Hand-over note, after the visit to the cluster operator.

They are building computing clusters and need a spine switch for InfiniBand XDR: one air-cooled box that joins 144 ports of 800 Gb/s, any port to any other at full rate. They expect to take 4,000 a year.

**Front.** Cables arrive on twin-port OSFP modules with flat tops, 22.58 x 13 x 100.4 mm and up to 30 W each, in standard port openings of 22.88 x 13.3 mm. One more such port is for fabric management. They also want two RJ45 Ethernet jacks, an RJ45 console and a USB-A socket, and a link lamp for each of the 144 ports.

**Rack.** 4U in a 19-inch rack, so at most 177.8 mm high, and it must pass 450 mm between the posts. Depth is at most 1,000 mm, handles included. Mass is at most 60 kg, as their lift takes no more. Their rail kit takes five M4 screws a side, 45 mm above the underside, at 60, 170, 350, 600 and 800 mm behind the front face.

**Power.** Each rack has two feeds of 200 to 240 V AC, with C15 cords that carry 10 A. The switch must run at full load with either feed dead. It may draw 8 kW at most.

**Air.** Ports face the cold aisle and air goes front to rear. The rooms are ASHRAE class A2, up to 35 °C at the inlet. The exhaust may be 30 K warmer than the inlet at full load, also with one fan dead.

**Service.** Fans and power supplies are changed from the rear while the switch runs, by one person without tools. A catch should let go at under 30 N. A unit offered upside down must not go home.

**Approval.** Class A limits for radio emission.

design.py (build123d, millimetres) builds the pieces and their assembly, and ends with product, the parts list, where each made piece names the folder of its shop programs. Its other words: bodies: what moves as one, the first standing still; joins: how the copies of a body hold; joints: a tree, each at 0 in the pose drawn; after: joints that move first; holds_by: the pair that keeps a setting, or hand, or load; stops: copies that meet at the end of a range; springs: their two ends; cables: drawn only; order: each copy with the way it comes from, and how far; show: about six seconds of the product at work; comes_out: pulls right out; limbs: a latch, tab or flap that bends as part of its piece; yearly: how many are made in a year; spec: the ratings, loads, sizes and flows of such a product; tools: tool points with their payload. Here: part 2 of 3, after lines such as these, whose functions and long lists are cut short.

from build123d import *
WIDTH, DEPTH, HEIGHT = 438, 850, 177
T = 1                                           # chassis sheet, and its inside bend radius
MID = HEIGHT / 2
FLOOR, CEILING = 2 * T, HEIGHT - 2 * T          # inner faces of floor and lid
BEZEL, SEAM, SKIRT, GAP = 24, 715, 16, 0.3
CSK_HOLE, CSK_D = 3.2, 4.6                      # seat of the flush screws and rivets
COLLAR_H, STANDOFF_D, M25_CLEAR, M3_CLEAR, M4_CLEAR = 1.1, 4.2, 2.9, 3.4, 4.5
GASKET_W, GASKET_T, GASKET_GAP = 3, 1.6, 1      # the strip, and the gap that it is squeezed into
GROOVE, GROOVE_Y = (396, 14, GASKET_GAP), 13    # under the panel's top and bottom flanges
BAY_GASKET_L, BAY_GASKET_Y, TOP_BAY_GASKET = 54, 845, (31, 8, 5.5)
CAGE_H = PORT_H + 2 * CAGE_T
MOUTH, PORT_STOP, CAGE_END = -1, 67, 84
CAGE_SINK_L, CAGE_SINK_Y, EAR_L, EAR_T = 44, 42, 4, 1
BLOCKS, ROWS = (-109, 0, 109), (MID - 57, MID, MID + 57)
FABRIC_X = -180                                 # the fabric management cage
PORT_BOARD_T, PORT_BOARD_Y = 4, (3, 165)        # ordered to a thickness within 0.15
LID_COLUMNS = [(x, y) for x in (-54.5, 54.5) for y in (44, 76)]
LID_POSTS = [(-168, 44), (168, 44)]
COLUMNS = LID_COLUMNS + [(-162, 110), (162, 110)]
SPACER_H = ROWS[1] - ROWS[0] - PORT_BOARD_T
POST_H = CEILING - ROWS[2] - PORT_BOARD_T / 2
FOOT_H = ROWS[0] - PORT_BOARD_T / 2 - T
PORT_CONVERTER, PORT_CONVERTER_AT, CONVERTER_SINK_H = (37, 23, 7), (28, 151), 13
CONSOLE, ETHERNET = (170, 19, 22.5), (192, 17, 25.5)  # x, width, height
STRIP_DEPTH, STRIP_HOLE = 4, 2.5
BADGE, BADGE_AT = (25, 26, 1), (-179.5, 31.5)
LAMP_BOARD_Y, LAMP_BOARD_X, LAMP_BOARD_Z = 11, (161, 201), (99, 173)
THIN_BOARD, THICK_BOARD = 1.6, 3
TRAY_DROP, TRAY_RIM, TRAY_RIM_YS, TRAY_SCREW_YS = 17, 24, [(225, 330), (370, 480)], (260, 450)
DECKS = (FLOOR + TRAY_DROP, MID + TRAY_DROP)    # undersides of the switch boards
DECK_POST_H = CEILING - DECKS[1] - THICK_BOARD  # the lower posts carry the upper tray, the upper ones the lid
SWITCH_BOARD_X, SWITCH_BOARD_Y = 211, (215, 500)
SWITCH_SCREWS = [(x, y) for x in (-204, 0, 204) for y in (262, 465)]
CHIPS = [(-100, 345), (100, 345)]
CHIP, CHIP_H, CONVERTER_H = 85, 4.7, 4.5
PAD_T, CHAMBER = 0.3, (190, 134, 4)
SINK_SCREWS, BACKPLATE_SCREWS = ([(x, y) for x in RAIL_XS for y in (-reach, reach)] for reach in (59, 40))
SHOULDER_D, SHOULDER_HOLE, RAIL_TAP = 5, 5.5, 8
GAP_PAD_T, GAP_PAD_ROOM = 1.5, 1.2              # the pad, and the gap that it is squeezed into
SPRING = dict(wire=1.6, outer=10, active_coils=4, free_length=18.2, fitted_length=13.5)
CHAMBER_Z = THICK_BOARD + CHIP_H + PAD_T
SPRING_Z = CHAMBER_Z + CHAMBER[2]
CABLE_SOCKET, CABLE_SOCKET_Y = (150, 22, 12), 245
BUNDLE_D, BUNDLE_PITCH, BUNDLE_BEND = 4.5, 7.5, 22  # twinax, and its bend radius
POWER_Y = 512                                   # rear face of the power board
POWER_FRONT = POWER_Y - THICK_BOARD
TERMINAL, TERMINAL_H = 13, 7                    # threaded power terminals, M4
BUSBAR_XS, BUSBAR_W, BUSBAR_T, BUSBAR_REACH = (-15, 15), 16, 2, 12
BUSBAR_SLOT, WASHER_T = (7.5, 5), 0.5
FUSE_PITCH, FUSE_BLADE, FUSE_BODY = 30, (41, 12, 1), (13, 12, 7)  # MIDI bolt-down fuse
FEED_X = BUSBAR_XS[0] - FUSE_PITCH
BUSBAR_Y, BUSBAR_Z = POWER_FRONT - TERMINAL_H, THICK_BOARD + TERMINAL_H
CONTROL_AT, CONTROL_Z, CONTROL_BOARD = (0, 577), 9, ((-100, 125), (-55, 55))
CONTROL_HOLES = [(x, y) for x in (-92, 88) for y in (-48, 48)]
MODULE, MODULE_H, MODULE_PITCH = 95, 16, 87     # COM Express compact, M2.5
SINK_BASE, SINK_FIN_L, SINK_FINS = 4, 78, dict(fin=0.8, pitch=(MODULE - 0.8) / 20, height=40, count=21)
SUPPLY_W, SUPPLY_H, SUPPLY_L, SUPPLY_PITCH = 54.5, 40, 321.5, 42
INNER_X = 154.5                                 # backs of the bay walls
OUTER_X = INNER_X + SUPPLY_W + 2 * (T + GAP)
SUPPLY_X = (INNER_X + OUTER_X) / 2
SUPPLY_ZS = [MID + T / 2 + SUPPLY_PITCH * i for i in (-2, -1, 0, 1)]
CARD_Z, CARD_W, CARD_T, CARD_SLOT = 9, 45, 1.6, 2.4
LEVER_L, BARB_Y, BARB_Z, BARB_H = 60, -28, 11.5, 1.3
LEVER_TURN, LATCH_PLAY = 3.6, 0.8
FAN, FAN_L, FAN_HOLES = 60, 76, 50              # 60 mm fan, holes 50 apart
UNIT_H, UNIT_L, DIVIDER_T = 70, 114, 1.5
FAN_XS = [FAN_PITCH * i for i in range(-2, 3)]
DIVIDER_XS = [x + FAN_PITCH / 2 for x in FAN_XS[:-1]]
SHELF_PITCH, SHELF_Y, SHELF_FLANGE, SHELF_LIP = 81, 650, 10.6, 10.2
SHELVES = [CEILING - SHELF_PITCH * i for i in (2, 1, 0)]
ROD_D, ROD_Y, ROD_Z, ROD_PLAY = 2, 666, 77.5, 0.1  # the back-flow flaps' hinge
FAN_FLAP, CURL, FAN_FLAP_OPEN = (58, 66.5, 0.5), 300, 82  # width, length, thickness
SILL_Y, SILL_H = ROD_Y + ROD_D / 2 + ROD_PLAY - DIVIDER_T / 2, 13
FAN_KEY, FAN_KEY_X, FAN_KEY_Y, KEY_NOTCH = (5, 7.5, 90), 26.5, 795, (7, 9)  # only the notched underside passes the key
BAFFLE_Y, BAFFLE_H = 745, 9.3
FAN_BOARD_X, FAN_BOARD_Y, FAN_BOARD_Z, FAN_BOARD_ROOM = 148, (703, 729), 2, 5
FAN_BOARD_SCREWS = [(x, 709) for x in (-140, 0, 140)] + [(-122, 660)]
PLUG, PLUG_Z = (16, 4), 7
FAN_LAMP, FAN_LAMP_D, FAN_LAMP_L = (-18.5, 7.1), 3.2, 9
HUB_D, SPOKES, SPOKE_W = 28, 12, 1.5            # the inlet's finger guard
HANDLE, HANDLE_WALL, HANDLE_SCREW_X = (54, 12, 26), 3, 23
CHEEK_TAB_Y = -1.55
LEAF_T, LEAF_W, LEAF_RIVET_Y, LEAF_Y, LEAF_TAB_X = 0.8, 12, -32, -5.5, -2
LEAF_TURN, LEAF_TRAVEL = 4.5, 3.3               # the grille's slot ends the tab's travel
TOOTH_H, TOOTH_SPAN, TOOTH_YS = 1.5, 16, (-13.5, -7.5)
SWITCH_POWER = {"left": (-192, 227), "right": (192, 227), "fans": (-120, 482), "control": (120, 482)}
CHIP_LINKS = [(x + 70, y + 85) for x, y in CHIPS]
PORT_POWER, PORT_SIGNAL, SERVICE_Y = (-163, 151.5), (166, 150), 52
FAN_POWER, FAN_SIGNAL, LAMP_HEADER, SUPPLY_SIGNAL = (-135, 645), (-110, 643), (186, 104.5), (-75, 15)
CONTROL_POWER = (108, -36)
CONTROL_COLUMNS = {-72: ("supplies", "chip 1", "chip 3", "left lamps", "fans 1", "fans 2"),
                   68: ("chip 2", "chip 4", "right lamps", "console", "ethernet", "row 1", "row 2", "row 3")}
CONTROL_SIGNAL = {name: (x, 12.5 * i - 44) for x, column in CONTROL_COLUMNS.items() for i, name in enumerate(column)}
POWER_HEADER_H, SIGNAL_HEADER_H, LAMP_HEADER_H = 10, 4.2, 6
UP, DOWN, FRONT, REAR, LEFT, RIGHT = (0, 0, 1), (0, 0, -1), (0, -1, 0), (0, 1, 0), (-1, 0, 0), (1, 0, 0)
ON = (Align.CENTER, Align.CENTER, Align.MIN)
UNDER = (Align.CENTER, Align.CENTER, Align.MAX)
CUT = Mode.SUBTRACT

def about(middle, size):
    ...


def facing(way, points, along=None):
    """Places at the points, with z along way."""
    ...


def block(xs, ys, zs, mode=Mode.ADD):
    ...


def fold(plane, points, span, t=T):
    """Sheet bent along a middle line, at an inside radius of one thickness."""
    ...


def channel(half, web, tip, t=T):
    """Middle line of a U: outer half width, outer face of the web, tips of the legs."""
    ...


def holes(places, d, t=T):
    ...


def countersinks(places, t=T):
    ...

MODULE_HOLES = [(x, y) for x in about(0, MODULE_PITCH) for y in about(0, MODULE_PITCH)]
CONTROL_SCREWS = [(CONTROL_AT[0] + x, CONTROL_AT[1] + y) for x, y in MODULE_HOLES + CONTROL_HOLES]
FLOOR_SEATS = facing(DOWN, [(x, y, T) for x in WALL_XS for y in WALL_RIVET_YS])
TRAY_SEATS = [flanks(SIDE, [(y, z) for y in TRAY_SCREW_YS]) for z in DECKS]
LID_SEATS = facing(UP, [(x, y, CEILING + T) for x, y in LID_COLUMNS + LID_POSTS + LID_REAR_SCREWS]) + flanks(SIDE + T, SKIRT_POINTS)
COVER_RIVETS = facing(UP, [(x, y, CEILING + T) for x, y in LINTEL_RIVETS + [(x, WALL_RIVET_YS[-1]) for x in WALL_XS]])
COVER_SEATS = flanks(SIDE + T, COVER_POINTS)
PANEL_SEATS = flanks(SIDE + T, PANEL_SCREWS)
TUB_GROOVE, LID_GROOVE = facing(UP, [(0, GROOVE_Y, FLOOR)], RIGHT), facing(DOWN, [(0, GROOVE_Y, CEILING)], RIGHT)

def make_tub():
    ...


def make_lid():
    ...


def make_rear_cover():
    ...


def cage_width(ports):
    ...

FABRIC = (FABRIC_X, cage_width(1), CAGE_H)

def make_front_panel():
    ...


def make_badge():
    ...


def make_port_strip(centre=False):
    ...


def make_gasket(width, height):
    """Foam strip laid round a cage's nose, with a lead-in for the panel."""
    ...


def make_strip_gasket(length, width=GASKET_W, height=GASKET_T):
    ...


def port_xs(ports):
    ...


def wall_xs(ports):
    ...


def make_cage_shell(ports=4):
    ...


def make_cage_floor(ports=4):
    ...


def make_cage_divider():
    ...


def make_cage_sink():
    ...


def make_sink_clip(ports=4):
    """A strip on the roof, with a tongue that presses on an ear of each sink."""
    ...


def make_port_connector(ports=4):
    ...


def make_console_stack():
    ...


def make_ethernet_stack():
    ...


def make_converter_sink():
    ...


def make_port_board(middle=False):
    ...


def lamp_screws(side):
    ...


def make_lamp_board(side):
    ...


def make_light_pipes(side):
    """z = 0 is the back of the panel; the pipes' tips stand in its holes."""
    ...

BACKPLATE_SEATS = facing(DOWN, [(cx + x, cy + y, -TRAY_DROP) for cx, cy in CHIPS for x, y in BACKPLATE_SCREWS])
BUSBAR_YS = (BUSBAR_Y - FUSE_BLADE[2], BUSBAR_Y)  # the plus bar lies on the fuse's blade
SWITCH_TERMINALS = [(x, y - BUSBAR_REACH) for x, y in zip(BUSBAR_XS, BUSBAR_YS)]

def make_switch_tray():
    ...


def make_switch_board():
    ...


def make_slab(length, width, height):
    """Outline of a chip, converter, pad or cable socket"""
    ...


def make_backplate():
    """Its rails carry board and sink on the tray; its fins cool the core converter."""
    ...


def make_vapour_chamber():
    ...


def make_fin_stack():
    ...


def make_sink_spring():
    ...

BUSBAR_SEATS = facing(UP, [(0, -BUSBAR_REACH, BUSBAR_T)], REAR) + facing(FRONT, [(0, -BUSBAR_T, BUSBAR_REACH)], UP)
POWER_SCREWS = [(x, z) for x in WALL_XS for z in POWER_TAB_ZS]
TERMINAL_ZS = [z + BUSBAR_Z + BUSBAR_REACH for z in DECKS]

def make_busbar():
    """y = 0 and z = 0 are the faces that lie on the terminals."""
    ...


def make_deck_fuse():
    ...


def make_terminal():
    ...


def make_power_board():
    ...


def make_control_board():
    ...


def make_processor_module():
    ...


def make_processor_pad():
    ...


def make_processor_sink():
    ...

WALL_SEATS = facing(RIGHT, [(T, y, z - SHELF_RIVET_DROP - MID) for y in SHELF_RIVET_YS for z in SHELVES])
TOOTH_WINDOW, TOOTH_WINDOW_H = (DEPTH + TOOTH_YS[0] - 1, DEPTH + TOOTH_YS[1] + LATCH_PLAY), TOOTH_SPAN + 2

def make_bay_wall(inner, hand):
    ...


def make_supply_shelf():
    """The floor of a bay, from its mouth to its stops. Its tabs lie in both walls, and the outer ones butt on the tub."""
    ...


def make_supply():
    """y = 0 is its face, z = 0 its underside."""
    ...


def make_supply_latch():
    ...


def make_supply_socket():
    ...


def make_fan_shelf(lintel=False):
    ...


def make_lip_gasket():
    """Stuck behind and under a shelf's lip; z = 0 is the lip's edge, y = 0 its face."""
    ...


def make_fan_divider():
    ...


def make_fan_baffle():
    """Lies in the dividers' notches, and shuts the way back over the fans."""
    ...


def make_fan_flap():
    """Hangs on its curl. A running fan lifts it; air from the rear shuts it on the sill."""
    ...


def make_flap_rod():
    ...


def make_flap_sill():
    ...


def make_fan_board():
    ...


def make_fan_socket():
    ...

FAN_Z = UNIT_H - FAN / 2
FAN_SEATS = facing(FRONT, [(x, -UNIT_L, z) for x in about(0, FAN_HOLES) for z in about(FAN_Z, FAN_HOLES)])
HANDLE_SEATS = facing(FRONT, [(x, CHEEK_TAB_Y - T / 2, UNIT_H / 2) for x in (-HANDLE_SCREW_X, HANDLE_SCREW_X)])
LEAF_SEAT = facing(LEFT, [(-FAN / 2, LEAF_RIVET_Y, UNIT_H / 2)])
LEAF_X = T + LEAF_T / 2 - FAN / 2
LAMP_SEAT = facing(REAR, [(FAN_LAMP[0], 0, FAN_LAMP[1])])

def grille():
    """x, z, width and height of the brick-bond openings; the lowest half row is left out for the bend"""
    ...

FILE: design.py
def make_fan_carrier():
    half, cheek = FAN / 2, (T + FAN_L + GAP - UNIT_L, -3.5)
    with BuildPart() as carrier:
        fold(Plane.YZ, [(y - UNIT_L / 2, z) for y, z in channel(UNIT_L / 2, 0, UNIT_H)], (-half, half))
        for s in (-1, 1):  # reliefs, notches for the key, and the cheeks' tabs under the handle screws
            block((s * (half - 2 * T), s * half), (cheek[0] - 1.5, -2 * T), (0, T), CUT)
            block((s * (half - KEY_NOTCH[0]), s * half), (-UNIT_L, cheek[0] - 1.5), (0, KEY_NOTCH[1]), CUT)
            x = s * (half - T / 2)
            fold(Plane.XY, [(x, cheek[1]), (x, CHEEK_TAB_Y), (s * (HANDLE_SCREW_X - 4.5), CHEEK_TAB_Y)], about(UNIT_H / 2, HANDLE[1]))
            block(about(x, T), (cheek[1], -T - 0.2), (UNIT_H / 2 + HANDLE[1], UNIT_H))
        fold(Plane.XZ, channel(half, 0, UNIT_H), cheek)  # cheeks tie the grille to the floor, butt on the fan and run under the bay's lip
        block((-half, T - half), (TOOTH_YS[0] - 1, TOOTH_YS[1] + 1), about(UNIT_H / 2, TOOTH_WINDOW_H), CUT)
        countersinks(LEAF_SEAT)
        add([Pos(x - w / 2, -T, z - h / 2) * Solid.make_box(w, T, h) for x, z, w, h in grille()], mode=CUT)
        block((LEAF_TAB_X - LEAF_T, LEAF_TAB_X + LEAF_T / 2 + LEAF_TRAVEL), (-T, 0), about(UNIT_H / 2, LEAF_W + 0.8), CUT)
        holes(HANDLE_SEATS, M3_CLEAR, 3 * T)
        holes(FAN_SEATS, 5.3)
        holes(LAMP_SEAT, FAN_LAMP_D)
        with BuildSketch(Plane.XZ.offset(UNIT_L)), Locations((0, FAN_Z)):
            Circle((FAN - 3) / 2)
            Circle(HUB_D / 2, mode=CUT)
            with PolarLocations(0, SPOKES // 2, angular_range=180):
                Rectangle(FAN, SPOKE_W, mode=CUT)
        extrude(amount=-T, mode=CUT)
        block(about(0, PLUG[0]), (-UNIT_L, T - UNIT_L), about(PLUG_Z, PLUG[1]), CUT)
    return carrier.part


def make_fan_latch():
    """A leaf with two teeth bent from its edges: ramps in front, square shoulders behind."""
    tip, (front, rear) = -FAN / 2 - TOOTH_H, TOOTH_YS
    with BuildPart() as leaf:
        fold(Plane.XY, [(LEAF_X, LEAF_RIVET_Y - 4.5), (LEAF_X, LEAF_Y), (LEAF_TAB_X, LEAF_Y), (LEAF_TAB_X, 15)], about(UNIT_H / 2, LEAF_W), LEAF_T)
        fold(Plane.XZ, [(x, UNIT_H / 2 + z) for z, x in channel(TOOTH_SPAN / 2, LEAF_X + LEAF_T / 2, tip, LEAF_T)], TOOTH_YS, LEAF_T)
        with BuildSketch():
            Polygon((tip, front), (0.1 - FAN / 2, front), (tip, rear - 1), align=None)
        extrude(amount=UNIT_H, mode=CUT)
        holes([LEAF_SEAT[0] * Pos(0, 0, -T)], CSK_HOLE, LEAF_T)
    return leaf.part


def make_fan_handle():
    width, height, reach = HANDLE
    with BuildPart() as handle:
        with BuildSketch():
            Rectangle(width, height)
        extrude(amount=reach, taper=1)
        fillet(handle.edges().filter_by(Axis.Y).group_by(Axis.Z)[-1], 3)
        with BuildSketch():
            Rectangle(width - 2 * HANDLE_WALL, 2 * height)
        extrude(amount=reach - HANDLE_WALL, taper=1, mode=CUT)
        with Locations((-HANDLE_SCREW_X, 0), (HANDLE_SCREW_X, 0)):  # screw bosses
            Cone(2.9, 3.2, reach - HANDLE_WALL, align=ON)
            Cone(1.2, 1, reach - HANDLE_WALL - 2, align=ON, mode=CUT)
    return handle.part


def make_fan():
    """Two counter-rotating rotors in one frame; z = 0 is the inlet."""
    with BuildPart() as fan:
        with BuildSketch():
            RectangleRounded(FAN, FAN, 3)
            Circle(FAN / 2 - 1.3, mode=CUT)
            Circle(HUB_D / 2)
            with GridLocations(FAN_HOLES, FAN_HOLES, 2, 2):
                Circle(2.25, mode=CUT)
        extrude(amount=FAN_L)
        with Locations((0, 0, FAN_L / 2)), PolarLocations(21, 3):  # struts
            Box(16, 2, 8)
        for z, count, pitch in ((16, 5, 50), (FAN_L - 16, 3, -50)):  # flat blades
            with Locations((0, 0, z)), PolarLocations(19, count):
                Box(14, 16, 1.2, rotation=(pitch, 0, 0))
    return fan.part


def make_fan_plug():
    """z = 0 is the outer face of the carrier's wall."""
    w, h = PLUG[0] - 0.2, PLUG[1] - 0.2
    with BuildPart() as plug:
        block(about(0, w), about(0, h), (-T, 11))
        chamfer(plug.edges().group_by(Axis.Z)[-1], 0.8)
        block(about(0, w + 4), about(0, h + 1.6), (-T - 8, -T))
        with BuildSketch(Plane.XZ):  # barbs
            Polygon((-w / 2 - 0.5, 0), (w / 2 + 0.5, 0), (w / 2, 2), (-w / 2, 2), align=None)
        extrude(amount=1, both=True)
    return plug.part


# Fasteners

def turned(*profile):
    with BuildPart() as piece:
        with BuildSketch(Plane.XZ):
            Polygon(*profile, align=None)
        revolve()
    return piece.part


def make_fan_lamp():
    r, rim = FAN_LAMP_D / 2 - 0.05, FAN_LAMP_D / 2 + 0.3
    return turned((0, -FAN_LAMP_L), (r, -FAN_LAMP_L), (r, -T - 2), (rim, -T), (r, -T), (r, 0), (rim, 0), (r, 0.8), (0, 0.8))


def make_screw(d, length, head, high):
    with BuildPart() as screw:
        add(turned((0, -length), (d / 2, -length), (d / 2, 0), (head / 2, 0), (head / 2, high / 2), (head / 3, high), (0, high)))
        with Locations((0, 0, high)):
            Box(d * 0.8, 0.7, high / 2, align=UNDER, mode=CUT)
            Box(0.7, d * 0.8, high / 2, align=UNDER, mode=CUT)
    return screw.part


def make_flush_screw(length=5):
    with BuildPart() as screw:
        add(turned((0, -length), (1.5, -length), (1.5, 1.5 - CSK_D / 2), (CSK_D / 2, 0), (0, 0)))
        Box(2.6, 0.6, 1, align=UNDER, mode=CUT)
        Box(0.6, 2.6, 1, align=UNDER, mode=CUT)
    return screw.part


def make_rivet(grip):
    """Semi-tubular, its tail rolled over."""
    return turned((0, -grip), (1, -grip), (1, -grip - 0.8), (2.2, -grip - 0.8), (2.2, -grip), (1.55, -grip), (1.55, 1.55 - CSK_D / 2), (CSK_D / 2, 0), (0, 0))


def make_shoulder_screw():
    head, rim = SPRING_Z + SPRING["fitted_length"], SPRING["outer"] / 2 + 0.5
    return turned((0, -6), (2, -6), (2, 0), (SHOULDER_D / 2, 0), (SHOULDER_D / 2, head), (rim, head), (rim, head + 3), (0, head + 3))


def make_standoff(length, thread=3):
    return turned((thread / 2, 0), (STANDOFF_D / 2, 0), (STANDOFF_D / 2, length), (thread / 2, length))


def make_washer():
    return turned((2.15, 0), (4.5, 0), (4.5, WASHER_T), (2.15, WASHER_T))


def make_hexagon(length, stud=0):
    """An M3 nut, or a spacer with a stud."""
    with BuildPart() as spacer:
        with BuildSketch():
            RegularPolygon(2.75, 6, major_radius=False)
        extrude(amount=length)
        holes([(0, 0, length)], 3, min(length, 7))
        if stud:
            Cylinder(1.5, stud, align=UNDER)
    return spacer.part


# Places of the copies

def each(frames, places):
    return [frame * place for frame in frames for place in places]


def spots(points, z=0):
    return [Pos(x, y, z) for x, y in points]


def copies(piece, places):
    return [piece.moved(place) for place in places]


def upright(y):
    return Plane.XZ.offset(-y).location


BELLY = Pos(0, 0, PORT_BOARD_T / 2)
CAGES = [Pos(x, 0, z) * Rot(0, turn, 0) * BELLY for z in ROWS for turn in (0, 180) for x in BLOCKS]
FABRIC_CAGE = Pos(FABRIC_X, 0, MID) * Rot(0, 180, 0) * BELLY
SINK_SEAT = Pos(0, CAGE_SINK_Y, CAGE_H)
CLIP_SEATS = [SINK_SEAT, SINK_SEAT * Rot(0, 0, 180)]
PORTS = each(CAGES, [Pos(x, 0, 0) for x in port_xs(4)]) + [FABRIC_CAGE]
PORT_BOARDS = [Pos(0, 0, z - PORT_BOARD_T / 2) for z in ROWS]
ROW_TOPS = [z + PORT_BOARD_T / 2 for z in ROWS]
TRAYS = [Pos(0, 0, z) for z in DECKS]
SINKS = each(TRAYS, spots(CHIPS))
BUSBARS = each(TRAYS, [Pos(x, y, BUSBAR_Z) for x, y in zip(BUSBAR_XS, BUSBAR_YS)])
FUSE_SEATS = facing(FRONT, [(FEED_X, BUSBAR_YS[0], z) for z in TERMINAL_ZS])
PORT_CONVERTERS = each(PORT_BOARDS, [Pos(x, 0, PORT_BOARD_T) * Pos(PORT_CONVERTER_AT) for x in BLOCKS])
INNER_WALLS = [Pos(INNER_X, 0, MID), Pos(-INNER_X, 0, MID) * Rot(0, 180, 0)]
OUTER_WALLS = [Pos(-OUTER_X, 0, MID), Pos(OUTER_X, 0, MID) * Rot(0, 180, 0)]
SUPPLIES = [Pos(s * SUPPLY_X, DEPTH, z) for s in (1, -1) for z in SUPPLY_ZS]
FAN_DECKS = [Pos(0, 0, z) for z in SHELVES[:2]]
UNITS = each(FAN_DECKS, [Pos(x, DEPTH, 0) for x in FAN_XS])
HINGES = each(FAN_DECKS, [Pos(x, ROD_Y, ROD_Z) for x in FAN_XS])

CONTROL = Pos(*CONTROL_AT, CONTROL_Z)
SPREADER = CONTROL * Pos(0, 0, THIN_BOARD + MODULE_H)
REARWARD, FORWARD = facing(REAR, [(0, 0, 0)], RIGHT)[0], facing(FRONT, [(0, 0, 0)], RIGHT)[0]


def nose_gasket(x, width, height):
    """Round what hangs under the middle port board."""
    return upright(MOUTH + GASKET_W) * Pos(x, MID - (PORT_BOARD_T + height) / 2) * make_gasket(width, height)


if __name__ == "__main__":
    tapping_screw = make_screw(2.9, 9.5, 5.5, 2.4)
    assembly = Compound(children=[
        Location() * make_tub(),  # Tub-1
        Location() * make_lid(),  # Lid-1
        Location() * make_rear_cover(),  # Rear cover-1
        Location() * make_front_panel(),  # Front panel-1
        *copies(make_strip_gasket(GROOVE[0] - 4), [g * Pos(0, 0, GASKET_GAP - T) * Rot(180, 0, 0) for g in TUB_GROOVE + LID_GROOVE]),  # Seam gasket
        upright(0) * Pos(BADGE_AT) * make_badge(),  # Badge-1
        *copies(make_port_strip(), [Pos(x, MOUTH + STRIP_DEPTH / 2, z) for z in ROWS for x in BLOCKS[::2]]),  # Port strip
        *copies(make_port_strip(True), [Pos(0, MOUTH + STRIP_DEPTH / 2, z) for z in ROWS]),  # Centre strip
        *copies(make_cage_shell(), CAGES),  # Cage shell
        *copies(make_cage_floor(), CAGES),  # Cage floor
        *copies(make_cage_divider(), each(CAGES, [Pos(x, 0, 0) for x in wall_xs(4)[1:-1]])),  # Cage divider
        *copies(make_port_connector(), CAGES),  # Port connector
        FABRIC_CAGE * make_cage_shell(1),  # Single cage shell-1
        FABRIC_CAGE * make_cage_floor(1),  # Single cage floor-1
        FABRIC_CAGE * make_port_connector(1),  # Single port connector-1
        *copies(make_gasket(cage_width(4), 2 * CAGE_H + PORT_BOARD_T), [upright(MOUTH + GASKET_W) * Pos(x, z) for z in ROWS for x in BLOCKS]),  # Port gasket
        nose_gasket(*FABRIC),  # Single port gasket-1
        nose_gasket(*CONSOLE),  # Console gasket-1
        nose_gasket(*ETHERNET),  # Ethernet gasket-1
        *copies(make_cage_sink(), each(PORTS, [SINK_SEAT])),  # Cage sink
        *copies(make_sink_clip(), each(CAGES, CLIP_SEATS)),  # Sink clip
        *copies(make_sink_clip(1), each([FABRIC_CAGE], CLIP_SEATS)),  # Single sink clip
        *copies(make_port_board(), PORT_BOARDS[::2]),  # Port board
        PORT_BOARDS[1] * make_port_board(True),  # Middle port board-1
        *copies(make_slab(*PORT_CONVERTER), PORT_CONVERTERS),  # Port converter
        *copies(make_converter_sink(), each(PORT_CONVERTERS, [Pos(0, 0, PORT_CONVERTER[2])])),  # Converter sink
        PORT_BOARDS[1] * Pos(CONSOLE[0], 0) * make_console_stack(),  # Console stack-1
        PORT_BOARDS[1] * Pos(ETHERNET[0], 0) * make_ethernet_stack(),  # Ethernet stack-1
        *copies(make_standoff(FOOT_H), spots(COLUMNS, T)),  # Column foot
        *copies(make_hexagon(SPACER_H, 8), spots(COLUMNS, ROW_TOPS[0]) + spots(COLUMNS, ROW_TOPS[1])),  # Column spacer
        *copies(make_hexagon(POST_H, 8), spots(LID_COLUMNS + LID_POSTS, ROW_TOPS[2])),  # Lid post
        *copies(make_hexagon(2.4), spots(LID_POSTS, ROW_TOPS[2] - PORT_BOARD_T - 2.4)),  # Post nut
        upright(T) * make_light_pipes(-1),  # Left light pipes-1
        upright(T) * make_light_pipes(1),  # Right light pipes-1
        upright(LAMP_BOARD_Y + THIN_BOARD) * make_lamp_board(-1),  # Left lamp board-1
        upright(LAMP_BOARD_Y + THIN_BOARD) * make_lamp_board(1),  # Right lamp board-1
        *copies(make_switch_tray(), TRAYS),  # Switch tray
        *copies(make_standoff(TRAY_DROP), each(TRAYS, spots(SWITCH_SCREWS, -TRAY_DROP))),  # Tray standoff
        *copies(make_switch_board(), TRAYS),  # Switch board
        *copies(make_slab(CHIP, CHIP, CHIP_H), each(SINKS, [Pos(0, 0, THICK_BOARD)])),  # Switch chip
        *copies(make_slab(CHIP, CHIP, CONVERTER_H), each(SINKS, [Pos(0, 0, -CONVERTER_H)])),  # Core converter
        *copies(make_slab(*CABLE_SOCKET), each(TRAYS, [Pos(x, CABLE_SOCKET_Y, THICK_BOARD) for x, _ in CHIPS])),  # Cable socket
        *copies(make_slab(CHIP, CHIP, PAD_T), each(SINKS, [Pos(0, 0, CHAMBER_Z - PAD_T)])),  # Thermal pad
        *copies(make_vapour_chamber(), each(SINKS, [Pos(0, 0, CHAMBER_Z)])),  # Vapour chamber
        *copies(make_fin_stack(), each(SINKS, [Pos(0, 0, SPRING_Z)])),  # Fin stack
        *copies(make_slab(CHIP, CHIP, GAP_PAD_T), each(SINKS, [Pos(0, 0, -CONVERTER_H - GAP_PAD_ROOM)])),  # Gap pad
        *copies(make_backplate(), SINKS),  # Backplate
        *copies(make_flush_screw(8), each(TRAYS, BACKPLATE_SEATS)),  # Backplate screw
        *copies(make_sink_spring(), each(SINKS, spots(SINK_SCREWS, SPRING_Z))),  # Sink spring
        *copies(make_shoulder_screw(), each(SINKS, spots(SINK_SCREWS))),  # Shoulder screw
        *copies(make_hexagon(DECK_POST_H, 8), each(TRAYS, spots(SWITCH_SCREWS, THICK_BOARD))),  # Deck post
        *copies(make_busbar(), BUSBARS),  # Busbar
        *copies(make_terminal(), each(TRAYS, spots(SWITCH_TERMINALS, THICK_BOARD)) + facing(FRONT, [(x, POWER_FRONT, z) for z in TERMINAL_ZS for x in (FEED_X, *BUSBAR_XS)])),  # Power terminal
        *copies(make_deck_fuse(), [upright(BUSBAR_Y) * Pos(FEED_X + FUSE_PITCH / 2, z) for z in TERMINAL_ZS]),  # Deck fuse
        *copies(make_washer(), each(BUSBARS, BUSBAR_SEATS) + FUSE_SEATS),  # Busbar washer
        *copies(make_screw(4, 6, 8, 3.1), each(FUSE_SEATS, [Pos(0, 0, WASHER_T)])),  # Fuse screw
        *copies(make_screw(4, 8, 8, 3.1), each(each(BUSBARS, BUSBAR_SEATS), [Pos(0, 0, WASHER_T)])),  # Busbar screw
        upright(POWER_Y) * make_power_board(),  # Power board-1
        *copies(make_supply_socket(), each(SUPPLIES, [Pos(0, POWER_Y + 14 - DEPTH, CARD_Z) * REARWARD])),  # Supply socket
        *copies(make_standoff(CONTROL_Z - T, 2.5), spots(CONTROL_SCREWS, T)),  # Control standoff
        CONTROL * make_control_board(),  # Control board-1
        CONTROL * Pos(0, 0, THIN_BOARD) * make_processor_module(),  # Processor module-1
        SPREADER * make_processor_pad(),  # Processor pad-1
        SPREADER * Pos(0, 0, PAD_T) * make_processor_sink(),  # Processor sink-1
        *copies(make_screw(2.5, 25, 5, 2.1), each([SPREADER], spots(MODULE_HOLES, PAD_T + SINK_BASE))),  # Module screw
        *copies(make_screw(2.5, 6, 5, 2.1), each([CONTROL], spots(CONTROL_HOLES, THIN_BOARD))),  # Control board screw
        INNER_WALLS[0] * make_bay_wall(True, 1),  # Right inner bay wall-1
        INNER_WALLS[1] * make_bay_wall(True, -1),  # Left inner bay wall-1
        OUTER_WALLS[0] * make_bay_wall(False, 1),  # Left outer bay wall-1
        OUTER_WALLS[1] * make_bay_wall(False, -1),  # Right outer bay wall-1
        *copies(make_supply_shelf(), [Pos(0, 0, z - T / 2) * Rot(0, turn, 0) for turn in (0, 180) for z in SUPPLY_ZS[1:]]),  # Supply shelf
        *copies(make_strip_gasket(BAY_GASKET_L), facing(DOWN, [(s * SUPPLY_X, BAY_GASKET_Y, z - T) for s in (1, -1) for z in SUPPLY_ZS[1:]], RIGHT)),  # Bay gasket
        *copies(make_strip_gasket(*TOP_BAY_GASKET), facing(DOWN, [(s * SUPPLY_X, BAY_GASKET_Y, CEILING) for s in (1, -1)], RIGHT)),  # Top bay gasket
        *copies(make_fan_shelf(), FAN_DECKS),  # Fan shelf
        Pos(0, 0, SHELVES[2]) * make_fan_shelf(True),  # Fan lintel-1
        *copies(make_fan_divider(), each(FAN_DECKS, [Pos(x, 0, 0) for x in DIVIDER_XS])),  # Fan divider
        *copies(make_fan_baffle(), each(FAN_DECKS, [Pos(0, BAFFLE_Y, SHELF_PITCH - T)])),  # Fan baffle
        *copies(make_lip_gasket(), [Pos(0, DEPTH, z - SHELF_LIP) for z in SHELVES]),  # Lip gasket
        *copies(make_fan_flap(), HINGES),  # Fan flap
        *copies(make_flap_rod(), each(FAN_DECKS, [Pos(0, ROD_Y, ROD_Z)])),  # Flap rod
        *copies(make_flap_sill(), each(FAN_DECKS, [Pos(0, SILL_Y, 0)])),  # Flap sill
        *copies(make_standoff(FAN_BOARD_Z + T), each(FAN_DECKS, spots(FAN_BOARD_SCREWS, -T))),  # Shelf standoff
        *copies(make_fan_board(), each(FAN_DECKS, [Pos(0, 0, FAN_BOARD_Z)])),  # Fan board
        *copies(make_screw(3, 5, 5.6, 2.4), each(FAN_DECKS, spots(FAN_BOARD_SCREWS, FAN_BOARD_Z + THIN_BOARD))),  # Fan board screw
        *copies(make_fan_socket(), each(UNITS, [Pos(0, -UNIT_L - 3, PLUG_Z) * REARWARD])),  # Fan socket
        *copies(make_fan_carrier(), UNITS),  # Fan carrier
        *copies(make_fan(), each(UNITS, [Pos(0, T - UNIT_L, FAN_Z) * REARWARD])),  # Fan
        *copies(make_screw(5, 10, 7.5, 1.6), each(UNITS, FAN_SEATS)),  # Fan screw
        *copies(make_fan_plug(), each(UNITS, [Pos(0, -UNIT_L, PLUG_Z) * FORWARD])),  # Fan plug
        *copies(make_fan_handle(), each(UNITS, [Pos(0, 0, UNIT_H / 2) * REARWARD])),  # Fan handle
        *copies(make_fan_lamp(), each(UNITS, LAMP_SEAT)),  # Fan lamp
        *copies(make_fan_latch(), UNITS),  # Fan latch
        *copies(make_rivet(T + LEAF_T), each(UNITS, LEAF_SEAT)),  # Latch rivet
        *copies(make_supply(), SUPPLIES),  # Power supply
        *copies(make_supply_latch(), SUPPLIES),  # Supply latch
        *copies(tapping_screw, each(UNITS, HANDLE_SEATS)),  # Handle screw
        *copies(tapping_screw, facing(REAR, [(x, LAMP_BOARD_Y + THIN_BOARD, z) for x, z in lamp_screws(-1) + lamp_screws(1)])),  # Lamp board screw
        *copies(make_screw(3, 6, 5.6, 2.4), facing(FRONT, [(x, POWER_FRONT, z) for x, z in POWER_SCREWS])),  # Power board screw
        *copies(make_screw(3, 8, 5.6, 2.4), spots(COLUMNS[4:], ROW_TOPS[2])),  # Column screw
        *copies(make_rivet(2 * T), each(INNER_WALLS, WALL_SEATS)),  # Shelf rivet
        *copies(make_rivet(2 * T), FLOOR_SEATS),  # Floor rivet
        *copies(make_rivet(2 * T), COVER_RIVETS),  # Cover rivet
        *copies(make_flush_screw(), TRAY_SEATS[0] + TRAY_SEATS[1] + COVER_SEATS + PANEL_SEATS),  # Side screw
        *copies(make_flush_screw(), LID_SEATS),  # Lid screw
    ])


def names(piece, count, group=0):
    """Names of the copies in one group of equal size."""
    return [f"{piece}-{group * count + i + 1}" for i in range(count)]


def made(folder, material, finish, **more):
    return {"folder": folder, "material": material, "finish": finish, **more}


def bought(name, finish, grams, **more):
    return {"bought": name, "finish": finish, "grams": grams, **more}


def thread(male, d, pitch, start, end):
    return {"male": male, "d": d, "pitch": pitch, "from": [0, 0, start], "to": [0, 0, end]}


def spacer(length):
    return bought(f"hex spacer M3 x {length:g}, male-female", "nickel", round(length / 4.5), material="steel",
                  threads=[thread(True, 3, 0.5, 0, -8), thread(False, 3, 0.5, length, length - 7)])


def flush_screw(length):
    return bought(f"undercut countersunk screw M3 x {length}, head 4.6, with locking patch", ZINC, 0.06 * length, material="steel", threads=[thread(True, 3, 0.5, -0.8, -length)])


def gasket(grams, section=f"strip {GASKET_W} x {GASKET_T}"):
    return bought(f"self-adhesive conductive fabric-over-foam {section}", "dark grey fabric", grams, material="foam")


def put(names, way, travel=40):
    return {"put": [names] if isinstance(names, str) else names, "from": way, "travel": travel}


def screw_in(names, places):
    """One step for each way that the heads face."""
    ways = [tuple(round(v) for v in Plane(place).z_dir) for place in places]
    return [put([n for n, w in zip(names, ways) if w == way], way, 12) for way in dict.fromkeys(ways)]


def aside(name, steps, way, travel):
    return [{"group": name, "steps": steps}, put("@" + name, way, travel)]


def fan_unit(i):
    one = lambda piece: f"{piece}-{i + 1}"
    return [{"put": [one("Fan carrier")]}, put([one("Fan handle"), one("Fan lamp")], REAR), put(names("Handle screw", 2, i), FRONT, 14),
            {"put": [one("Fan latch")], "path": [[2.7, 0, 0], [0, -20, 0], [0, 0, 70]]}, put(one("Latch rivet"), LEFT, 10),
            {"put": [one("Fan plug")], "path": [[0, 14, 0], [0, 0, 70]]}, put(one("Fan"), UP, 70), put(names("Fan screw", 4, i), FRONT, 14)]


def switch_tray(i):
    one = lambda piece: f"{piece}-{i + 1}"
    sinks = [{"put": names("Vapour chamber", 2, i)}, put(names("Fin stack", 2, i), UP), put(names("Thermal pad", 2, i), DOWN)]
    tray = [{"put": [one("Switch tray")]}, put(names("Tray standoff", 6, i), DOWN, 20), put(names("Backplate", 2, i), UP),
            put(names("Backplate screw", 8, i), DOWN, 12), put(names("Gap pad", 2, i), UP)]
    return [{"put": [one("Switch board")]}, put(names("Switch chip", 2, i) + names("Cable socket", 2, i) + names("Power terminal", 2, i), UP),
            put(names("Core converter", 2, i), DOWN), *aside(one("tray"), tray, DOWN, 30), *aside(one("sinks"), sinks, UP, 40),
            put(names("Sink spring", 8, i), UP, 70), put(names("Shoulder screw", 8, i), UP, 80), put(names("Deck post", 6, i), UP, 80)]


def deck_feed(i):
    fuse = [put(f"Deck fuse-{i + 1}", FRONT, 12), put(f"Busbar washer-{i + 9}", FRONT, 12), put(f"Fuse screw-{i + 1}", FRONT, 12)]
    return fuse + [put(names("Busbar", 2, i), UP), *screw_in(names("Busbar washer", 4, i), BUSBAR_SEATS * 2), *screw_in(names("Busbar screw", 4, i), BUSBAR_SEATS * 2)]


def shells(name, shells, sinks, clips, way, *dividers):
    return aside(name, [{"put": shells}, *dividers, put(sinks, way, 10), put(clips, way, 20)], way, 40)

def port_row(i):
    steps = [{"put": [ROW_BOARDS[i]]}, put(names("Port converter", 3, i), UP), put(names("Converter sink", 3, i), UP)]
    for half, (way, back) in enumerate(((UP, DOWN), (DOWN, UP))):
        k = 2 * i + half
        dividers = put(names("Cage divider", 9, k), back, 20)
        steps += [put(names("Port connector", 3, k) + names("Cage floor", 3, k), way),
                  *shells(f"shells {k + 1}", names("Cage shell", 3, k), names("Cage sink", 12, k), names("Sink clip", 6, k), way, dividers)]
    if i == 1:
        steps += [put(["Single port connector-1", "Single cage floor-1", "Console stack-1", "Ethernet stack-1"], DOWN),
                  *shells("single shell", ["Single cage shell-1"], "Cage sink-73", names("Single sink clip", 2), DOWN)]
    gaskets = names("Port gasket", 3, i) + list(NOSE_GASKETS) * (i == 1)
    return steps + [put(names("Port strip", 2, i) + names("Centre strip", 1, i), FRONT, 10), put(gaskets, FRONT, 10)]


def fan_shelf(i):
    one = lambda piece: f"{piece}-{i + 1}"
    flaps = names("Fan flap", 5, i)
    on_rod = flaps[:1] + [name for pair in zip(names("Fan divider", 4, i), flaps[1:]) for name in pair]
    return [{"put": [one("Fan shelf")]}, put([one("Lip gasket")] + names("Shelf standoff", 4, i), DOWN, 6), put(one("Fan board"), UP),
            put(names("Fan socket", 5, i) + names("Fan board screw", 4, i), UP), put(one("Flap sill"), UP),
            *aside(one("flaps"), [{"put": [one("Flap rod")]}, *[put(name, RIGHT, 310) for name in on_rod]], UP, 20), put(one("Fan baffle"), UP, 12)]


def cable(d, finish, *stations, body="frame"):
    return {"d": d, "finish": finish, "through": [[body, list(point), way] for point, way in stations]}


def wires(d, *stations, **body):
    return cable(d, "black rubber", *stations, **body)


def plugged(header, d, way):
    """The top of an upright header, which lies on its board."""
    return header.position + Vector(0, 0, POWER_HEADER_H if d > 4 else SIGNAL_HEADER_H), way


def harness(d, start, end, *between):
    return wires(d, plugged(start, d, UP), *between, plugged(end, d, DOWN))


def side_channel(side, z):
    """Forward from the control board, through the power board and past the sinks and posts."""
    return [((side * 100, POWER_Y, z), FRONT), ((side * 210.5, 420, z), FRONT), ((side * 210.5, 215, z), FRONT)]


def twinax(n, cage):
    """A quarter of the lanes of each port goes to each of the four switch chips."""
    for k, chip in enumerate(SINKS):
        start = (cage * Pos(0, CAGE_END + 4, 4)).position + Vector((BUNDLE_D + 1) * (k - 1.5), 0, 0)
        edge = Vector(start.X - 15, PORT_BOARD_Y[1], (cage * Pos(0, 0, 10)).position.Z)
        end = Vector(chip.position.X + BUNDLE_PITCH * (n - 9), CABLE_SOCKET_Y - CABLE_SOCKET[1] / 2, chip.position.Z + THICK_BOARD + CABLE_SOCKET[2] / 2)
        bend = Vector(0, BUNDLE_BEND, 0)
        first, last = edge + bend, Vector(end.X, SWITCH_BOARD_Y[0], end.Z) - bend / 2  # it crosses in front of the decks
        way, reach = (last - first).normalized(), min(BUNDLE_BEND, 0.45 * (last - first).length)
        across = [(first + way * reach, list(way)), (last - way * reach, list(way)), (last + bend, REAR)]
        yield cable(BUNDLE_D, "#2a4fa0 plastic", (start, REAR), (edge, REAR), *across, (end, REAR))


def cables():
    deck = lambda i, at: TRAYS[i] * Pos(*at, THICK_BOARD)
    row = lambda i, at: Pos(*at, ROW_TOPS[i])
    fans = lambda i, at: Pos(*at, SHELVES[i] + FAN_BOARD_Z + THIN_BOARD)
    control = lambda name: CONTROL * Pos(*CONTROL_SIGNAL[name], THIN_BOARD)
    window = lambda i, x: ((x, POWER_Y, DECKS[i] + 40), REAR)
    found = [bundle for n, cage in enumerate(sorted(CAGES + [FABRIC_CAGE], key=lambda c: c.position.X)) for bundle in twinax(n, cage)]
    for n, (i, side, between) in enumerate([(0, "left", []), (0, "right", [((165, 200, 60), LEFT), ((-130, 190, 90), LEFT)]), (1, "left", [])]):
        found += [wires(6, plugged(deck(i, SWITCH_POWER[side]), 6, UP), *between, ((PORT_POWER[0], PORT_BOARD_Y[1] - 1, ROW_TOPS[n] + 4), FRONT)),
                  harness(3, control(f"row {n + 1}"), row(n, PORT_SIGNAL), *side_channel(1, 50 + 4 * n), ((185, 180, ROW_TOPS[n] + 16), FRONT))]
    for i in (0, 1):
        found += [harness(6, deck(i, SWITCH_POWER["fans"]), fans(i, FAN_POWER), window(i, -125)),
                  harness(3, control(f"fans {i + 1}"), fans(i, FAN_SIGNAL), ((-95, 615, SHELVES[i] + 25), REAR)),
                  *[harness(4, deck(i, at), control(f"chip {2 * i + k + 1}"), window(i, x)) for k, (at, x) in enumerate(zip(CHIP_LINKS, CONTROL_COLUMNS))]]
    found += [harness(6, deck(0, SWITCH_POWER["control"]), CONTROL * Pos(*CONTROL_POWER, THIN_BOARD), window(0, 120)),
              wires(3, ((SUPPLY_SIGNAL[0], POWER_Y + SIGNAL_HEADER_H, SUPPLY_SIGNAL[1]), REAR), plugged(control("supplies"), 3, DOWN))]
    for name, (x, _, _), z in (("console", CONSOLE, 62), ("ethernet", ETHERNET, 66)):
        found += [harness(3, control(name), row(1, (x, SERVICE_Y)), *side_channel(1, z), ((208, 160, z + 45), FRONT))]
    for name, side in (("left lamps", -1), ("right lamps", 1)):
        found += [wires(3, plugged(control(name), 3, UP), *side_channel(side, 72), ((side * 208, 160, 117), FRONT),
                        ((side * LAMP_HEADER[0], LAMP_BOARD_Y + THIN_BOARD + LAMP_HEADER_H, LAMP_HEADER[1]), FRONT))]
    for i, unit in enumerate(UNITS):  # the leads of fan and lamp
        at, body = lambda *point: (unit * Pos(*point)).position, f"fan unit {i + 1}"
        found += [wires(3, (at(0, 30 - UNIT_L, UNIT_H - FAN), DOWN), (at(0, T + 8 - UNIT_L, PLUG_Z), FRONT), body=body),
                  wires(2, (at(FAN_LAMP[0], -FAN_LAMP_L, FAN_LAMP[1]), FRONT), (at(-5, T + 8 - UNIT_L, PLUG_Z), FRONT), body=body)]
    return found


ROW_BOARDS = ("Port board-1", "Middle port board-1", "Port board-2")
INNER_WALL_NAMES = ("Right inner bay wall-1", "Left inner bay wall-1")
NOSE_GASKETS = {"Single port gasket-1": "Single cage shell-1", "Console gasket-1": "Console stack-1", "Ethernet gasket-1": "Ethernet stack-1"}
STAINLESS = "stainless steel 304"  # half-hard strip, yield 760
STEEL, ZINC, GREY, GOLD = "galvanised steel DX51D", "zinc steel", "#45474b paint", "#e3d3b0 aluminium"
BOARD, BLACK = "#1d6b3a plastic", "black plastic"
SUPPLY = "hot-swap power supply 2000 W, 200-240 V AC to 54 V, fused, with fan 40 x 56 30 CFM"
RIVET = bought("countersunk semi-tubular rivet 3 x 4", "steel", 0.2, material="steel", set=True)
FAN_PARTS = {"Fan carrier": 1, "Fan": 1, "Fan screw": 4, "Fan plug": 1, "Fan lamp": 1, "Fan handle": 1, "Handle screw": 2, "Fan latch": 1, "Latch rivet": 1}
FANS, BAYS = range(len(UNITS)), range(len(SUPPLIES))

product = {
    "name": "4U InfiniBand XDR switch",
    "yearly": 4000,
    "pieces": {
        "Tub": made("tub", STEEL, "#d9dee0 steel"),
        "Lid": made("lid", STEEL, "#d9dee0 steel"),
        "Rear cover": made("rear_cover", STEEL, "#d9dee0 steel"),
        "Front panel": made("front_panel", STEEL, GREY),
        "Badge": made("badge", "aluminium 5052-H32", "#3a3c40 paint"),
        "Port strip": made("port_strip", "aluminium 6063-T6", GOLD),
        "Centre strip": made("centre_strip", "aluminium 6063-T6", GOLD),
        "Cage shell": made("cage_shell", STAINLESS, "stainless steel"),
        "Cage floor": made("cage_floor", STAINLESS, "stainless steel"),
        "Cage divider": made("cage_divider", STAINLESS, "stainless steel"),
        "Single cage shell": made("single_cage_shell", STAINLESS, "stainless steel"),
        "Single cage floor": made("single_cage_floor", STAINLESS, "stainless steel"),
        "Cage sink": made("cage_sink", "aluminium 6063-T6", "aluminium"),
        "Sink clip": made("sink_clip", STAINLESS, "stainless steel", flexible=True),
        "Single sink clip": made("single_sink_clip", STAINLESS, "stainless steel", flexible=True),
        "Port board": made("port_board", "FR4", BOARD),
        "Middle port board": made("middle_port_board", "FR4", BOARD),
        "Left light pipes": made("left_light_pipes", "PC V0", "clear"),
        "Right light pipes": made("right_light_pipes", "PC V0", "clear"),
        "Left lamp board": made("left_lamp_board", "FR4", BOARD),
        "Right lamp board": made("right_lamp_board", "FR4", BOARD),
        "Switch tray": made("switch_tray", STEEL, ZINC),
        "Switch board": made("switch_board", "FR4", BOARD),
        "Fin stack": made("fin_stack", "copper", "copper"),
        "Backplate": made("backplate", "aluminium 6063-T6", "aluminium"),
        "Sink spring": made("sink_spring", "spring steel", "steel"),
        "Busbar": made("busbar", "copper", "tin"),
        "Power board": made("power_board", "FR4", BOARD),
        "Control board": made("control_board", "FR4", BOARD),
        "Processor sink": made("processor_sink", "aluminium 6063-T6", "aluminium"),
        "Right inner bay wall": made("right_inner_bay_wall", STEEL, ZINC),
        "Left inner bay wall": made("left_inner_bay_wall", STEEL, ZINC),
        "Right outer bay wall": made("right_outer_bay_wall", STEEL, ZINC),
        "Left outer bay wall": made("left_outer_bay_wall", STEEL, ZINC),
        "Supply shelf": made("supply_shelf", STEEL, ZINC),
        "Fan shelf": made("fan_shelf", STEEL, GREY),
        "Fan lintel": made("fan_lintel", STEEL, GREY),
        "Fan divider": made("fan_divider", STEEL, ZINC),
        "Fan baffle": made("fan_baffle", STEEL, ZINC),
        "Fan flap": made("fan_flap", "aluminium 5052-H32", "aluminium"),
        "Flap rod": made("flap_rod", "stainless steel 304", "stainless steel"),
        "Flap sill": made("flap_sill", STEEL, ZINC),
        "Fan board": made("fan_board", "FR4", BOARD),
        "Fan carrier": made("fan_carrier", STEEL, "#232426 paint"),
        "Fan latch": made("fan_latch", STAINLESS, "stainless steel", flexible=True),
        "Fan handle": made("fan_handle", "PC-ABS V0", "#e0cf9f plastic"),
        "Port connector": bought("OSFP 224G cabled connector, 1 x 4", BLACK, 24),
        "Single port connector": bought("OSFP 224G cabled connector", BLACK, 6),
        **{name: gasket(0.5) for name in ("Port gasket", "Seam gasket")},
        **{name: gasket(0.15) for name in ("Single port gasket", "Console gasket", "Ethernet gasket", "Bay gasket")},
        "Top bay gasket": gasket(0.3, "strip 8 x 5.5"),
        "Lip gasket": gasket(0.5, "L section 2 x 3.2"),
        "Port converter": bought("converter module 54 V to 3.3 V, 90 A, loss 10 W", BLACK, 22),
        "Converter sink": bought("adhesive heat sink 37 x 23 x 13", "aluminium", 13, material="aluminium"),
        "Console stack": bought("shielded USB type A over RJ45 jack", "nickel", 12),
        "Ethernet stack": bought("shielded RJ45 jack 2 x 1 with magnetics", "nickel", 14),
        "Switch chip": bought("switch chip 28.8 Tb/s, BGA 85 x 85, 500 W", "nickel", 140),
        "Core converter": bought("converter module 54 V to 0.8 V, 700 A, loss 40 W", BLACK, 45),
        "Cable socket": bought("near-chip twinax cable connector", BLACK, 60),
        **{name: bought("phase-change thermal pad 0.3 mm, 8 W/mK", "grey rubber", 10) for name in ("Thermal pad", "Processor pad")},
        "Gap pad": bought(f"soft thermal gap pad {GAP_PAD_T} mm, 5 W/mK", "grey rubber", 33, material="silicone"),
        "Vapour chamber": bought("vapour chamber 190 x 134 x 4", "copper", 520, material="copper"),
        "Processor module": bought("COM Express processor module, 4 cores 3 GHz, 12 V 45 W, with heat spreader", "aluminium", 260),
        "Power supply": bought(SUPPLY, "#232426 paint", 1250),  # behind its black face the case is bare, and earths the bay
        "Supply latch": bought(SUPPLY, BLACK, 8, flexible=True),
        "Supply socket": bought("card-edge power socket 40 A, with earth and 9 signal contacts", BLACK, 16),
        "Deck fuse": bought("bolt-down fuse MIDI 100 A, 70 V DC, breaks 2500 A", BLACK, 4),
        "Fan": bought("counter-rotating fan 60 x 76 54 V 90 W 95 CFM 2200 Pa", BLACK, 300),
        "Fan plug": bought("blind-mate fan plug, 6 pins, snap-in, float 1", BLACK, 2),  # it floats inside its own housing
        "Fan socket": bought("blind-mate fan socket, 6 pins, surface-mount", BLACK, 3),
        "Fan lamp": bought("snap-in indicator lamp 3 mm, 3.3 V 0.03 W, with resistor and leads", "red plastic", 0.5),
        "Column foot": {"bought": f"STANDOFF M3x{FOOT_H:g}"},
        "Tray standoff": {"bought": f"STANDOFF M3x{TRAY_DROP}"},
        "Control standoff": {"bought": f"STANDOFF M2.5x{CONTROL_Z - T}"},
        "Shelf standoff": {"bought": f"STANDOFF M3x{FAN_BOARD_Z + T}"},
        "Column spacer": spacer(SPACER_H),
        "Lid post": spacer(POST_H),
        "Deck post": spacer(DECK_POST_H),
        "Post nut": {"bought": "ISO4032 M3"},
        "Power terminal": bought("board power terminal M4, 25 pins, 130 A", "tin", 9, material="brass", threads=[thread(False, 4, 0.7, TERMINAL_H, 0.5)]),
        "Busbar screw": {"bought": "ISO7045 M4x8"},
        "Fuse screw": {"bought": "ISO7045 M4x6"},
        "Busbar washer": {"bought": "DIN137 M4"},
        "Module screw": {"bought": "ISO7045 M2.5x25"},
        "Control board screw": {"bought": "ISO7045 M2.5x6"},
        "Fan board screw": {"bought": "ISO7045 M3x5"},
        "Power board screw": {"bought": "ISO7045 M3x6"},
        "Column screw": {"bought": "ISO7045 M3x8"},
        **{name: {"bought": "TAPPING 2.9x9.5"} for name in ("Handle screw", "Lamp board screw")},
        "Fan screw": bought("fan screw 5 x 10", ZINC, 1.5, material="steel", threads=[thread(True, 5, -1.6, 0, -10)]),
        "Shoulder screw": bought("heat sink shoulder screw M4, shoulder 5 x 25.5", "nickel", 6, material="steel", threads=[thread(True, 4, 0.7, 0, -6)]),
        **{name: RIVET for name in ("Shelf rivet", "Floor rivet", "Cover rivet", "Latch rivet")},
        **{name: flush_screw(5) for name in ("Side screw", "Lid screw")},
        "Backplate screw": flush_screw(8),
    },
    "bodies": {
        "frame": ["Tub-1"],
        **{f"fan unit {i + 1}": [n for piece, count in FAN_PARTS.items() for n in names(piece, count, i)] for i in FANS},
        **{f"flap {i + 1}": names("Fan flap", 1, i) for i in FANS},
        **{f"supply {i + 1}": names("Power supply", 1, i) for i in BAYS},
        **{f"supply latch {i + 1}": names("Supply latch", 1, i) for i in BAYS},
    },
    "joins": [
        *[[n, "Tub-1", "press"] for n in names("Column foot", 6) + names("Control standoff", 8)],
        *[[n, f"Switch tray-{i + 1}", "press"] for i in (0, 1) for n in names("Tray standoff", 6, i)],
        *[[n, f"Fan shelf-{i + 1}", "press"] for i in (0, 1) for n in names("Shelf standoff", 4, i)],
        *[[n, board, "press"] for i, board in enumerate(ROW_BOARDS) for n in names("Cage shell", 6, i) + names("Cage divider", 18, i)],
        ["Single cage shell-1", ROW_BOARDS[1], "press"],
        *[[n, board, "solder"] for i, board in enumerate(ROW_BOARDS) for n in names("Port connector", 6, i) + names("Port converter", 3, i)],
        *[[n, ROW_BOARDS[1], "solder"] for n in ("Single port connector-1", "Console stack-1", "Ethernet stack-1")],
        *[[n, f"Switch board-{i + 1}", "solder"] for i in (0, 1) for n in names("Switch chip", 2, i) + names("Core converter", 2, i) + names("Cable socket", 2, i)],
        *[[n, "Power board-1", "solder"] for n in names("Supply socket", 8) + names("Power terminal", 10)[4:]],
        *[[n, f"Switch board-{i + 1}", "solder"] for i in (0, 1) for n in names("Power terminal", 2, i)],
        *[[n, f"Fan board-{i + 1}", "solder"] for i in (0, 1) for n in names("Fan socket", 5, i)],
        *[[f"Fin stack-{i}", f"Vapour chamber-{i}", "solder"] for i in range(1, 5)],
        *[[sink, converter, "glue"] for sink, converter in zip(names("Converter sink", 9), names("Port converter", 9))],
        *[[f"Thermal pad-{i}", f"Vapour chamber-{i}", "glue"] for i in range(1, 5)],
        *[[f"Gap pad-{i}", f"Backplate-{i}", "glue"] for i in range(1, 5)],
        ["Processor pad-1", "Processor sink-1", "glue"],
        # laser spots, from outside: the dividers' tabs in the roof's slots, which hold the roof down against the clips, then the clips
        *[[n, f"Cage shell-{i + 1}", "weld"] for i in range(len(CAGES)) for n in names("Cage divider", 3, i) + names("Sink clip", 2, i)],
        *[[n, "Single cage shell-1", "weld"] for n in names("Single sink clip", 2)],
        *[[n, on, "glue"] for n, on in NOSE_GASKETS.items()],
        *[[n, on, "glue"] for n, on in zip(names("Seam gasket", 2), ("Tub-1", "Lid-1"))],
        *[[n, on, "glue"] for n, on in zip(names("Lip gasket", 3), names("Fan shelf", 2) + ["Fan lintel-1"])],
        *[[n, on, "glue"] for n, on in zip(names("Bay gasket", 6), names("Supply shelf", 6))],
        *[[n, "Rear cover-1", "glue"] for n in names("Top bay gasket", 2)],
        *[[n, shell, "glue"] for i in range(3) for k in (0, 1) for n, shell in zip(names("Port gasket", 3, i), names("Cage shell", 3, 2 * i + k))],
        *[[n, board, "glue"] for i, board in enumerate(ROW_BOARDS) for n in names("Port strip", 2, i) + names("Centre strip", 1, i)],
        *[[n, "Front panel-1", "glue"] for n in ("Badge-1", "Left light pipes-1", "Right light pipes-1")],
        *[[f"{piece}-{i + 1}", f"Fan carrier-{i + 1}", "snap"] for i in FANS for piece in ("Fan plug", "Fan lamp")],
    ],
    "limbs": [{"name": f"fan latch {i + 1}", "of": f"Fan latch-{i + 1}", "box": [[-33, LEAF_RIVET_Y + 2.5, 20], [0, 20, 50]],
               "at": list((UNITS[i] * Pos(LEAF_X, LEAF_RIVET_Y + 2.5, UNIT_H / 2)).position), "axis": DOWN, "range": [0, LEAF_TURN]} for i in FANS],
    "joints": [
        *[{"name": f"fan {i + 1}", "type": "slide", "on": "frame", "moves": f"fan unit {i + 1}", "at": list(UNITS[i].position), "axis": REAR,
           "range": [0, 130], "comes_out": True, "after": {f"fan latch {i + 1}": LEAF_TURN}} for i in FANS],
        *[{"name": f"supply {i + 1}", "type": "slide", "on": "frame", "moves": f"supply {i + 1}", "at": list(SUPPLIES[i].position), "axis": REAR,
           "range": [0, 340], "comes_out": True, "after": {f"supply latch {i + 1}": LEVER_TURN}} for i in BAYS],
        # a flap hangs shut until the air of its fan lifts it
        *[{"name": f"flap {i + 1}", "type": "hinge", "on": "frame", "moves": f"flap {i + 1}", "at": list(HINGES[i].position), "axis": RIGHT,
           "range": [0, FAN_FLAP_OPEN], "holds_by": "load"} for i in FANS],
        *[{"name": f"supply latch {i + 1}", "type": "hinge", "on": f"supply {i + 1}", "moves": f"supply latch {i + 1}", "axis": DOWN, "range": [0, LEVER_TURN],
           "at": list((SUPPLIES[i] * Pos(0.4 - SUPPLY_W / 2, -LEVER_L, BARB_Z)).position), "holds_by": [f"Supply latch-{i + 1}", f"Power supply-{i + 1}"]} for i in BAYS],
    ],
    "stops": [
        *[{"joint": f"fan {i + 1}", "at": 0, "between": [f"Fan carrier-{i + 1}", f"Fan shelf-{i // 5 + 1}"]} for i in FANS],
        *[{"joint": f"supply {i + 1}", "at": 0, "between": [f"Power supply-{i + 1}", INNER_WALL_NAMES[i // 4]]} for i in BAYS],
        *[{"joint": f"flap {i + 1}", "at": 0, "between": [f"Fan flap-{i + 1}", f"Flap sill-{i // 5 + 1}"]} for i in FANS],
    ],
    "springs": [{"copy": name, "from": ["frame", list(place.position)], "to": ["frame", list((place * Pos(0, 0, SPRING["fitted_length"])).position)]}
                for name, place in zip(names("Sink spring", 16), each(SINKS, spots(SINK_SCREWS, SPRING_Z)))],
    "cables": cables(),
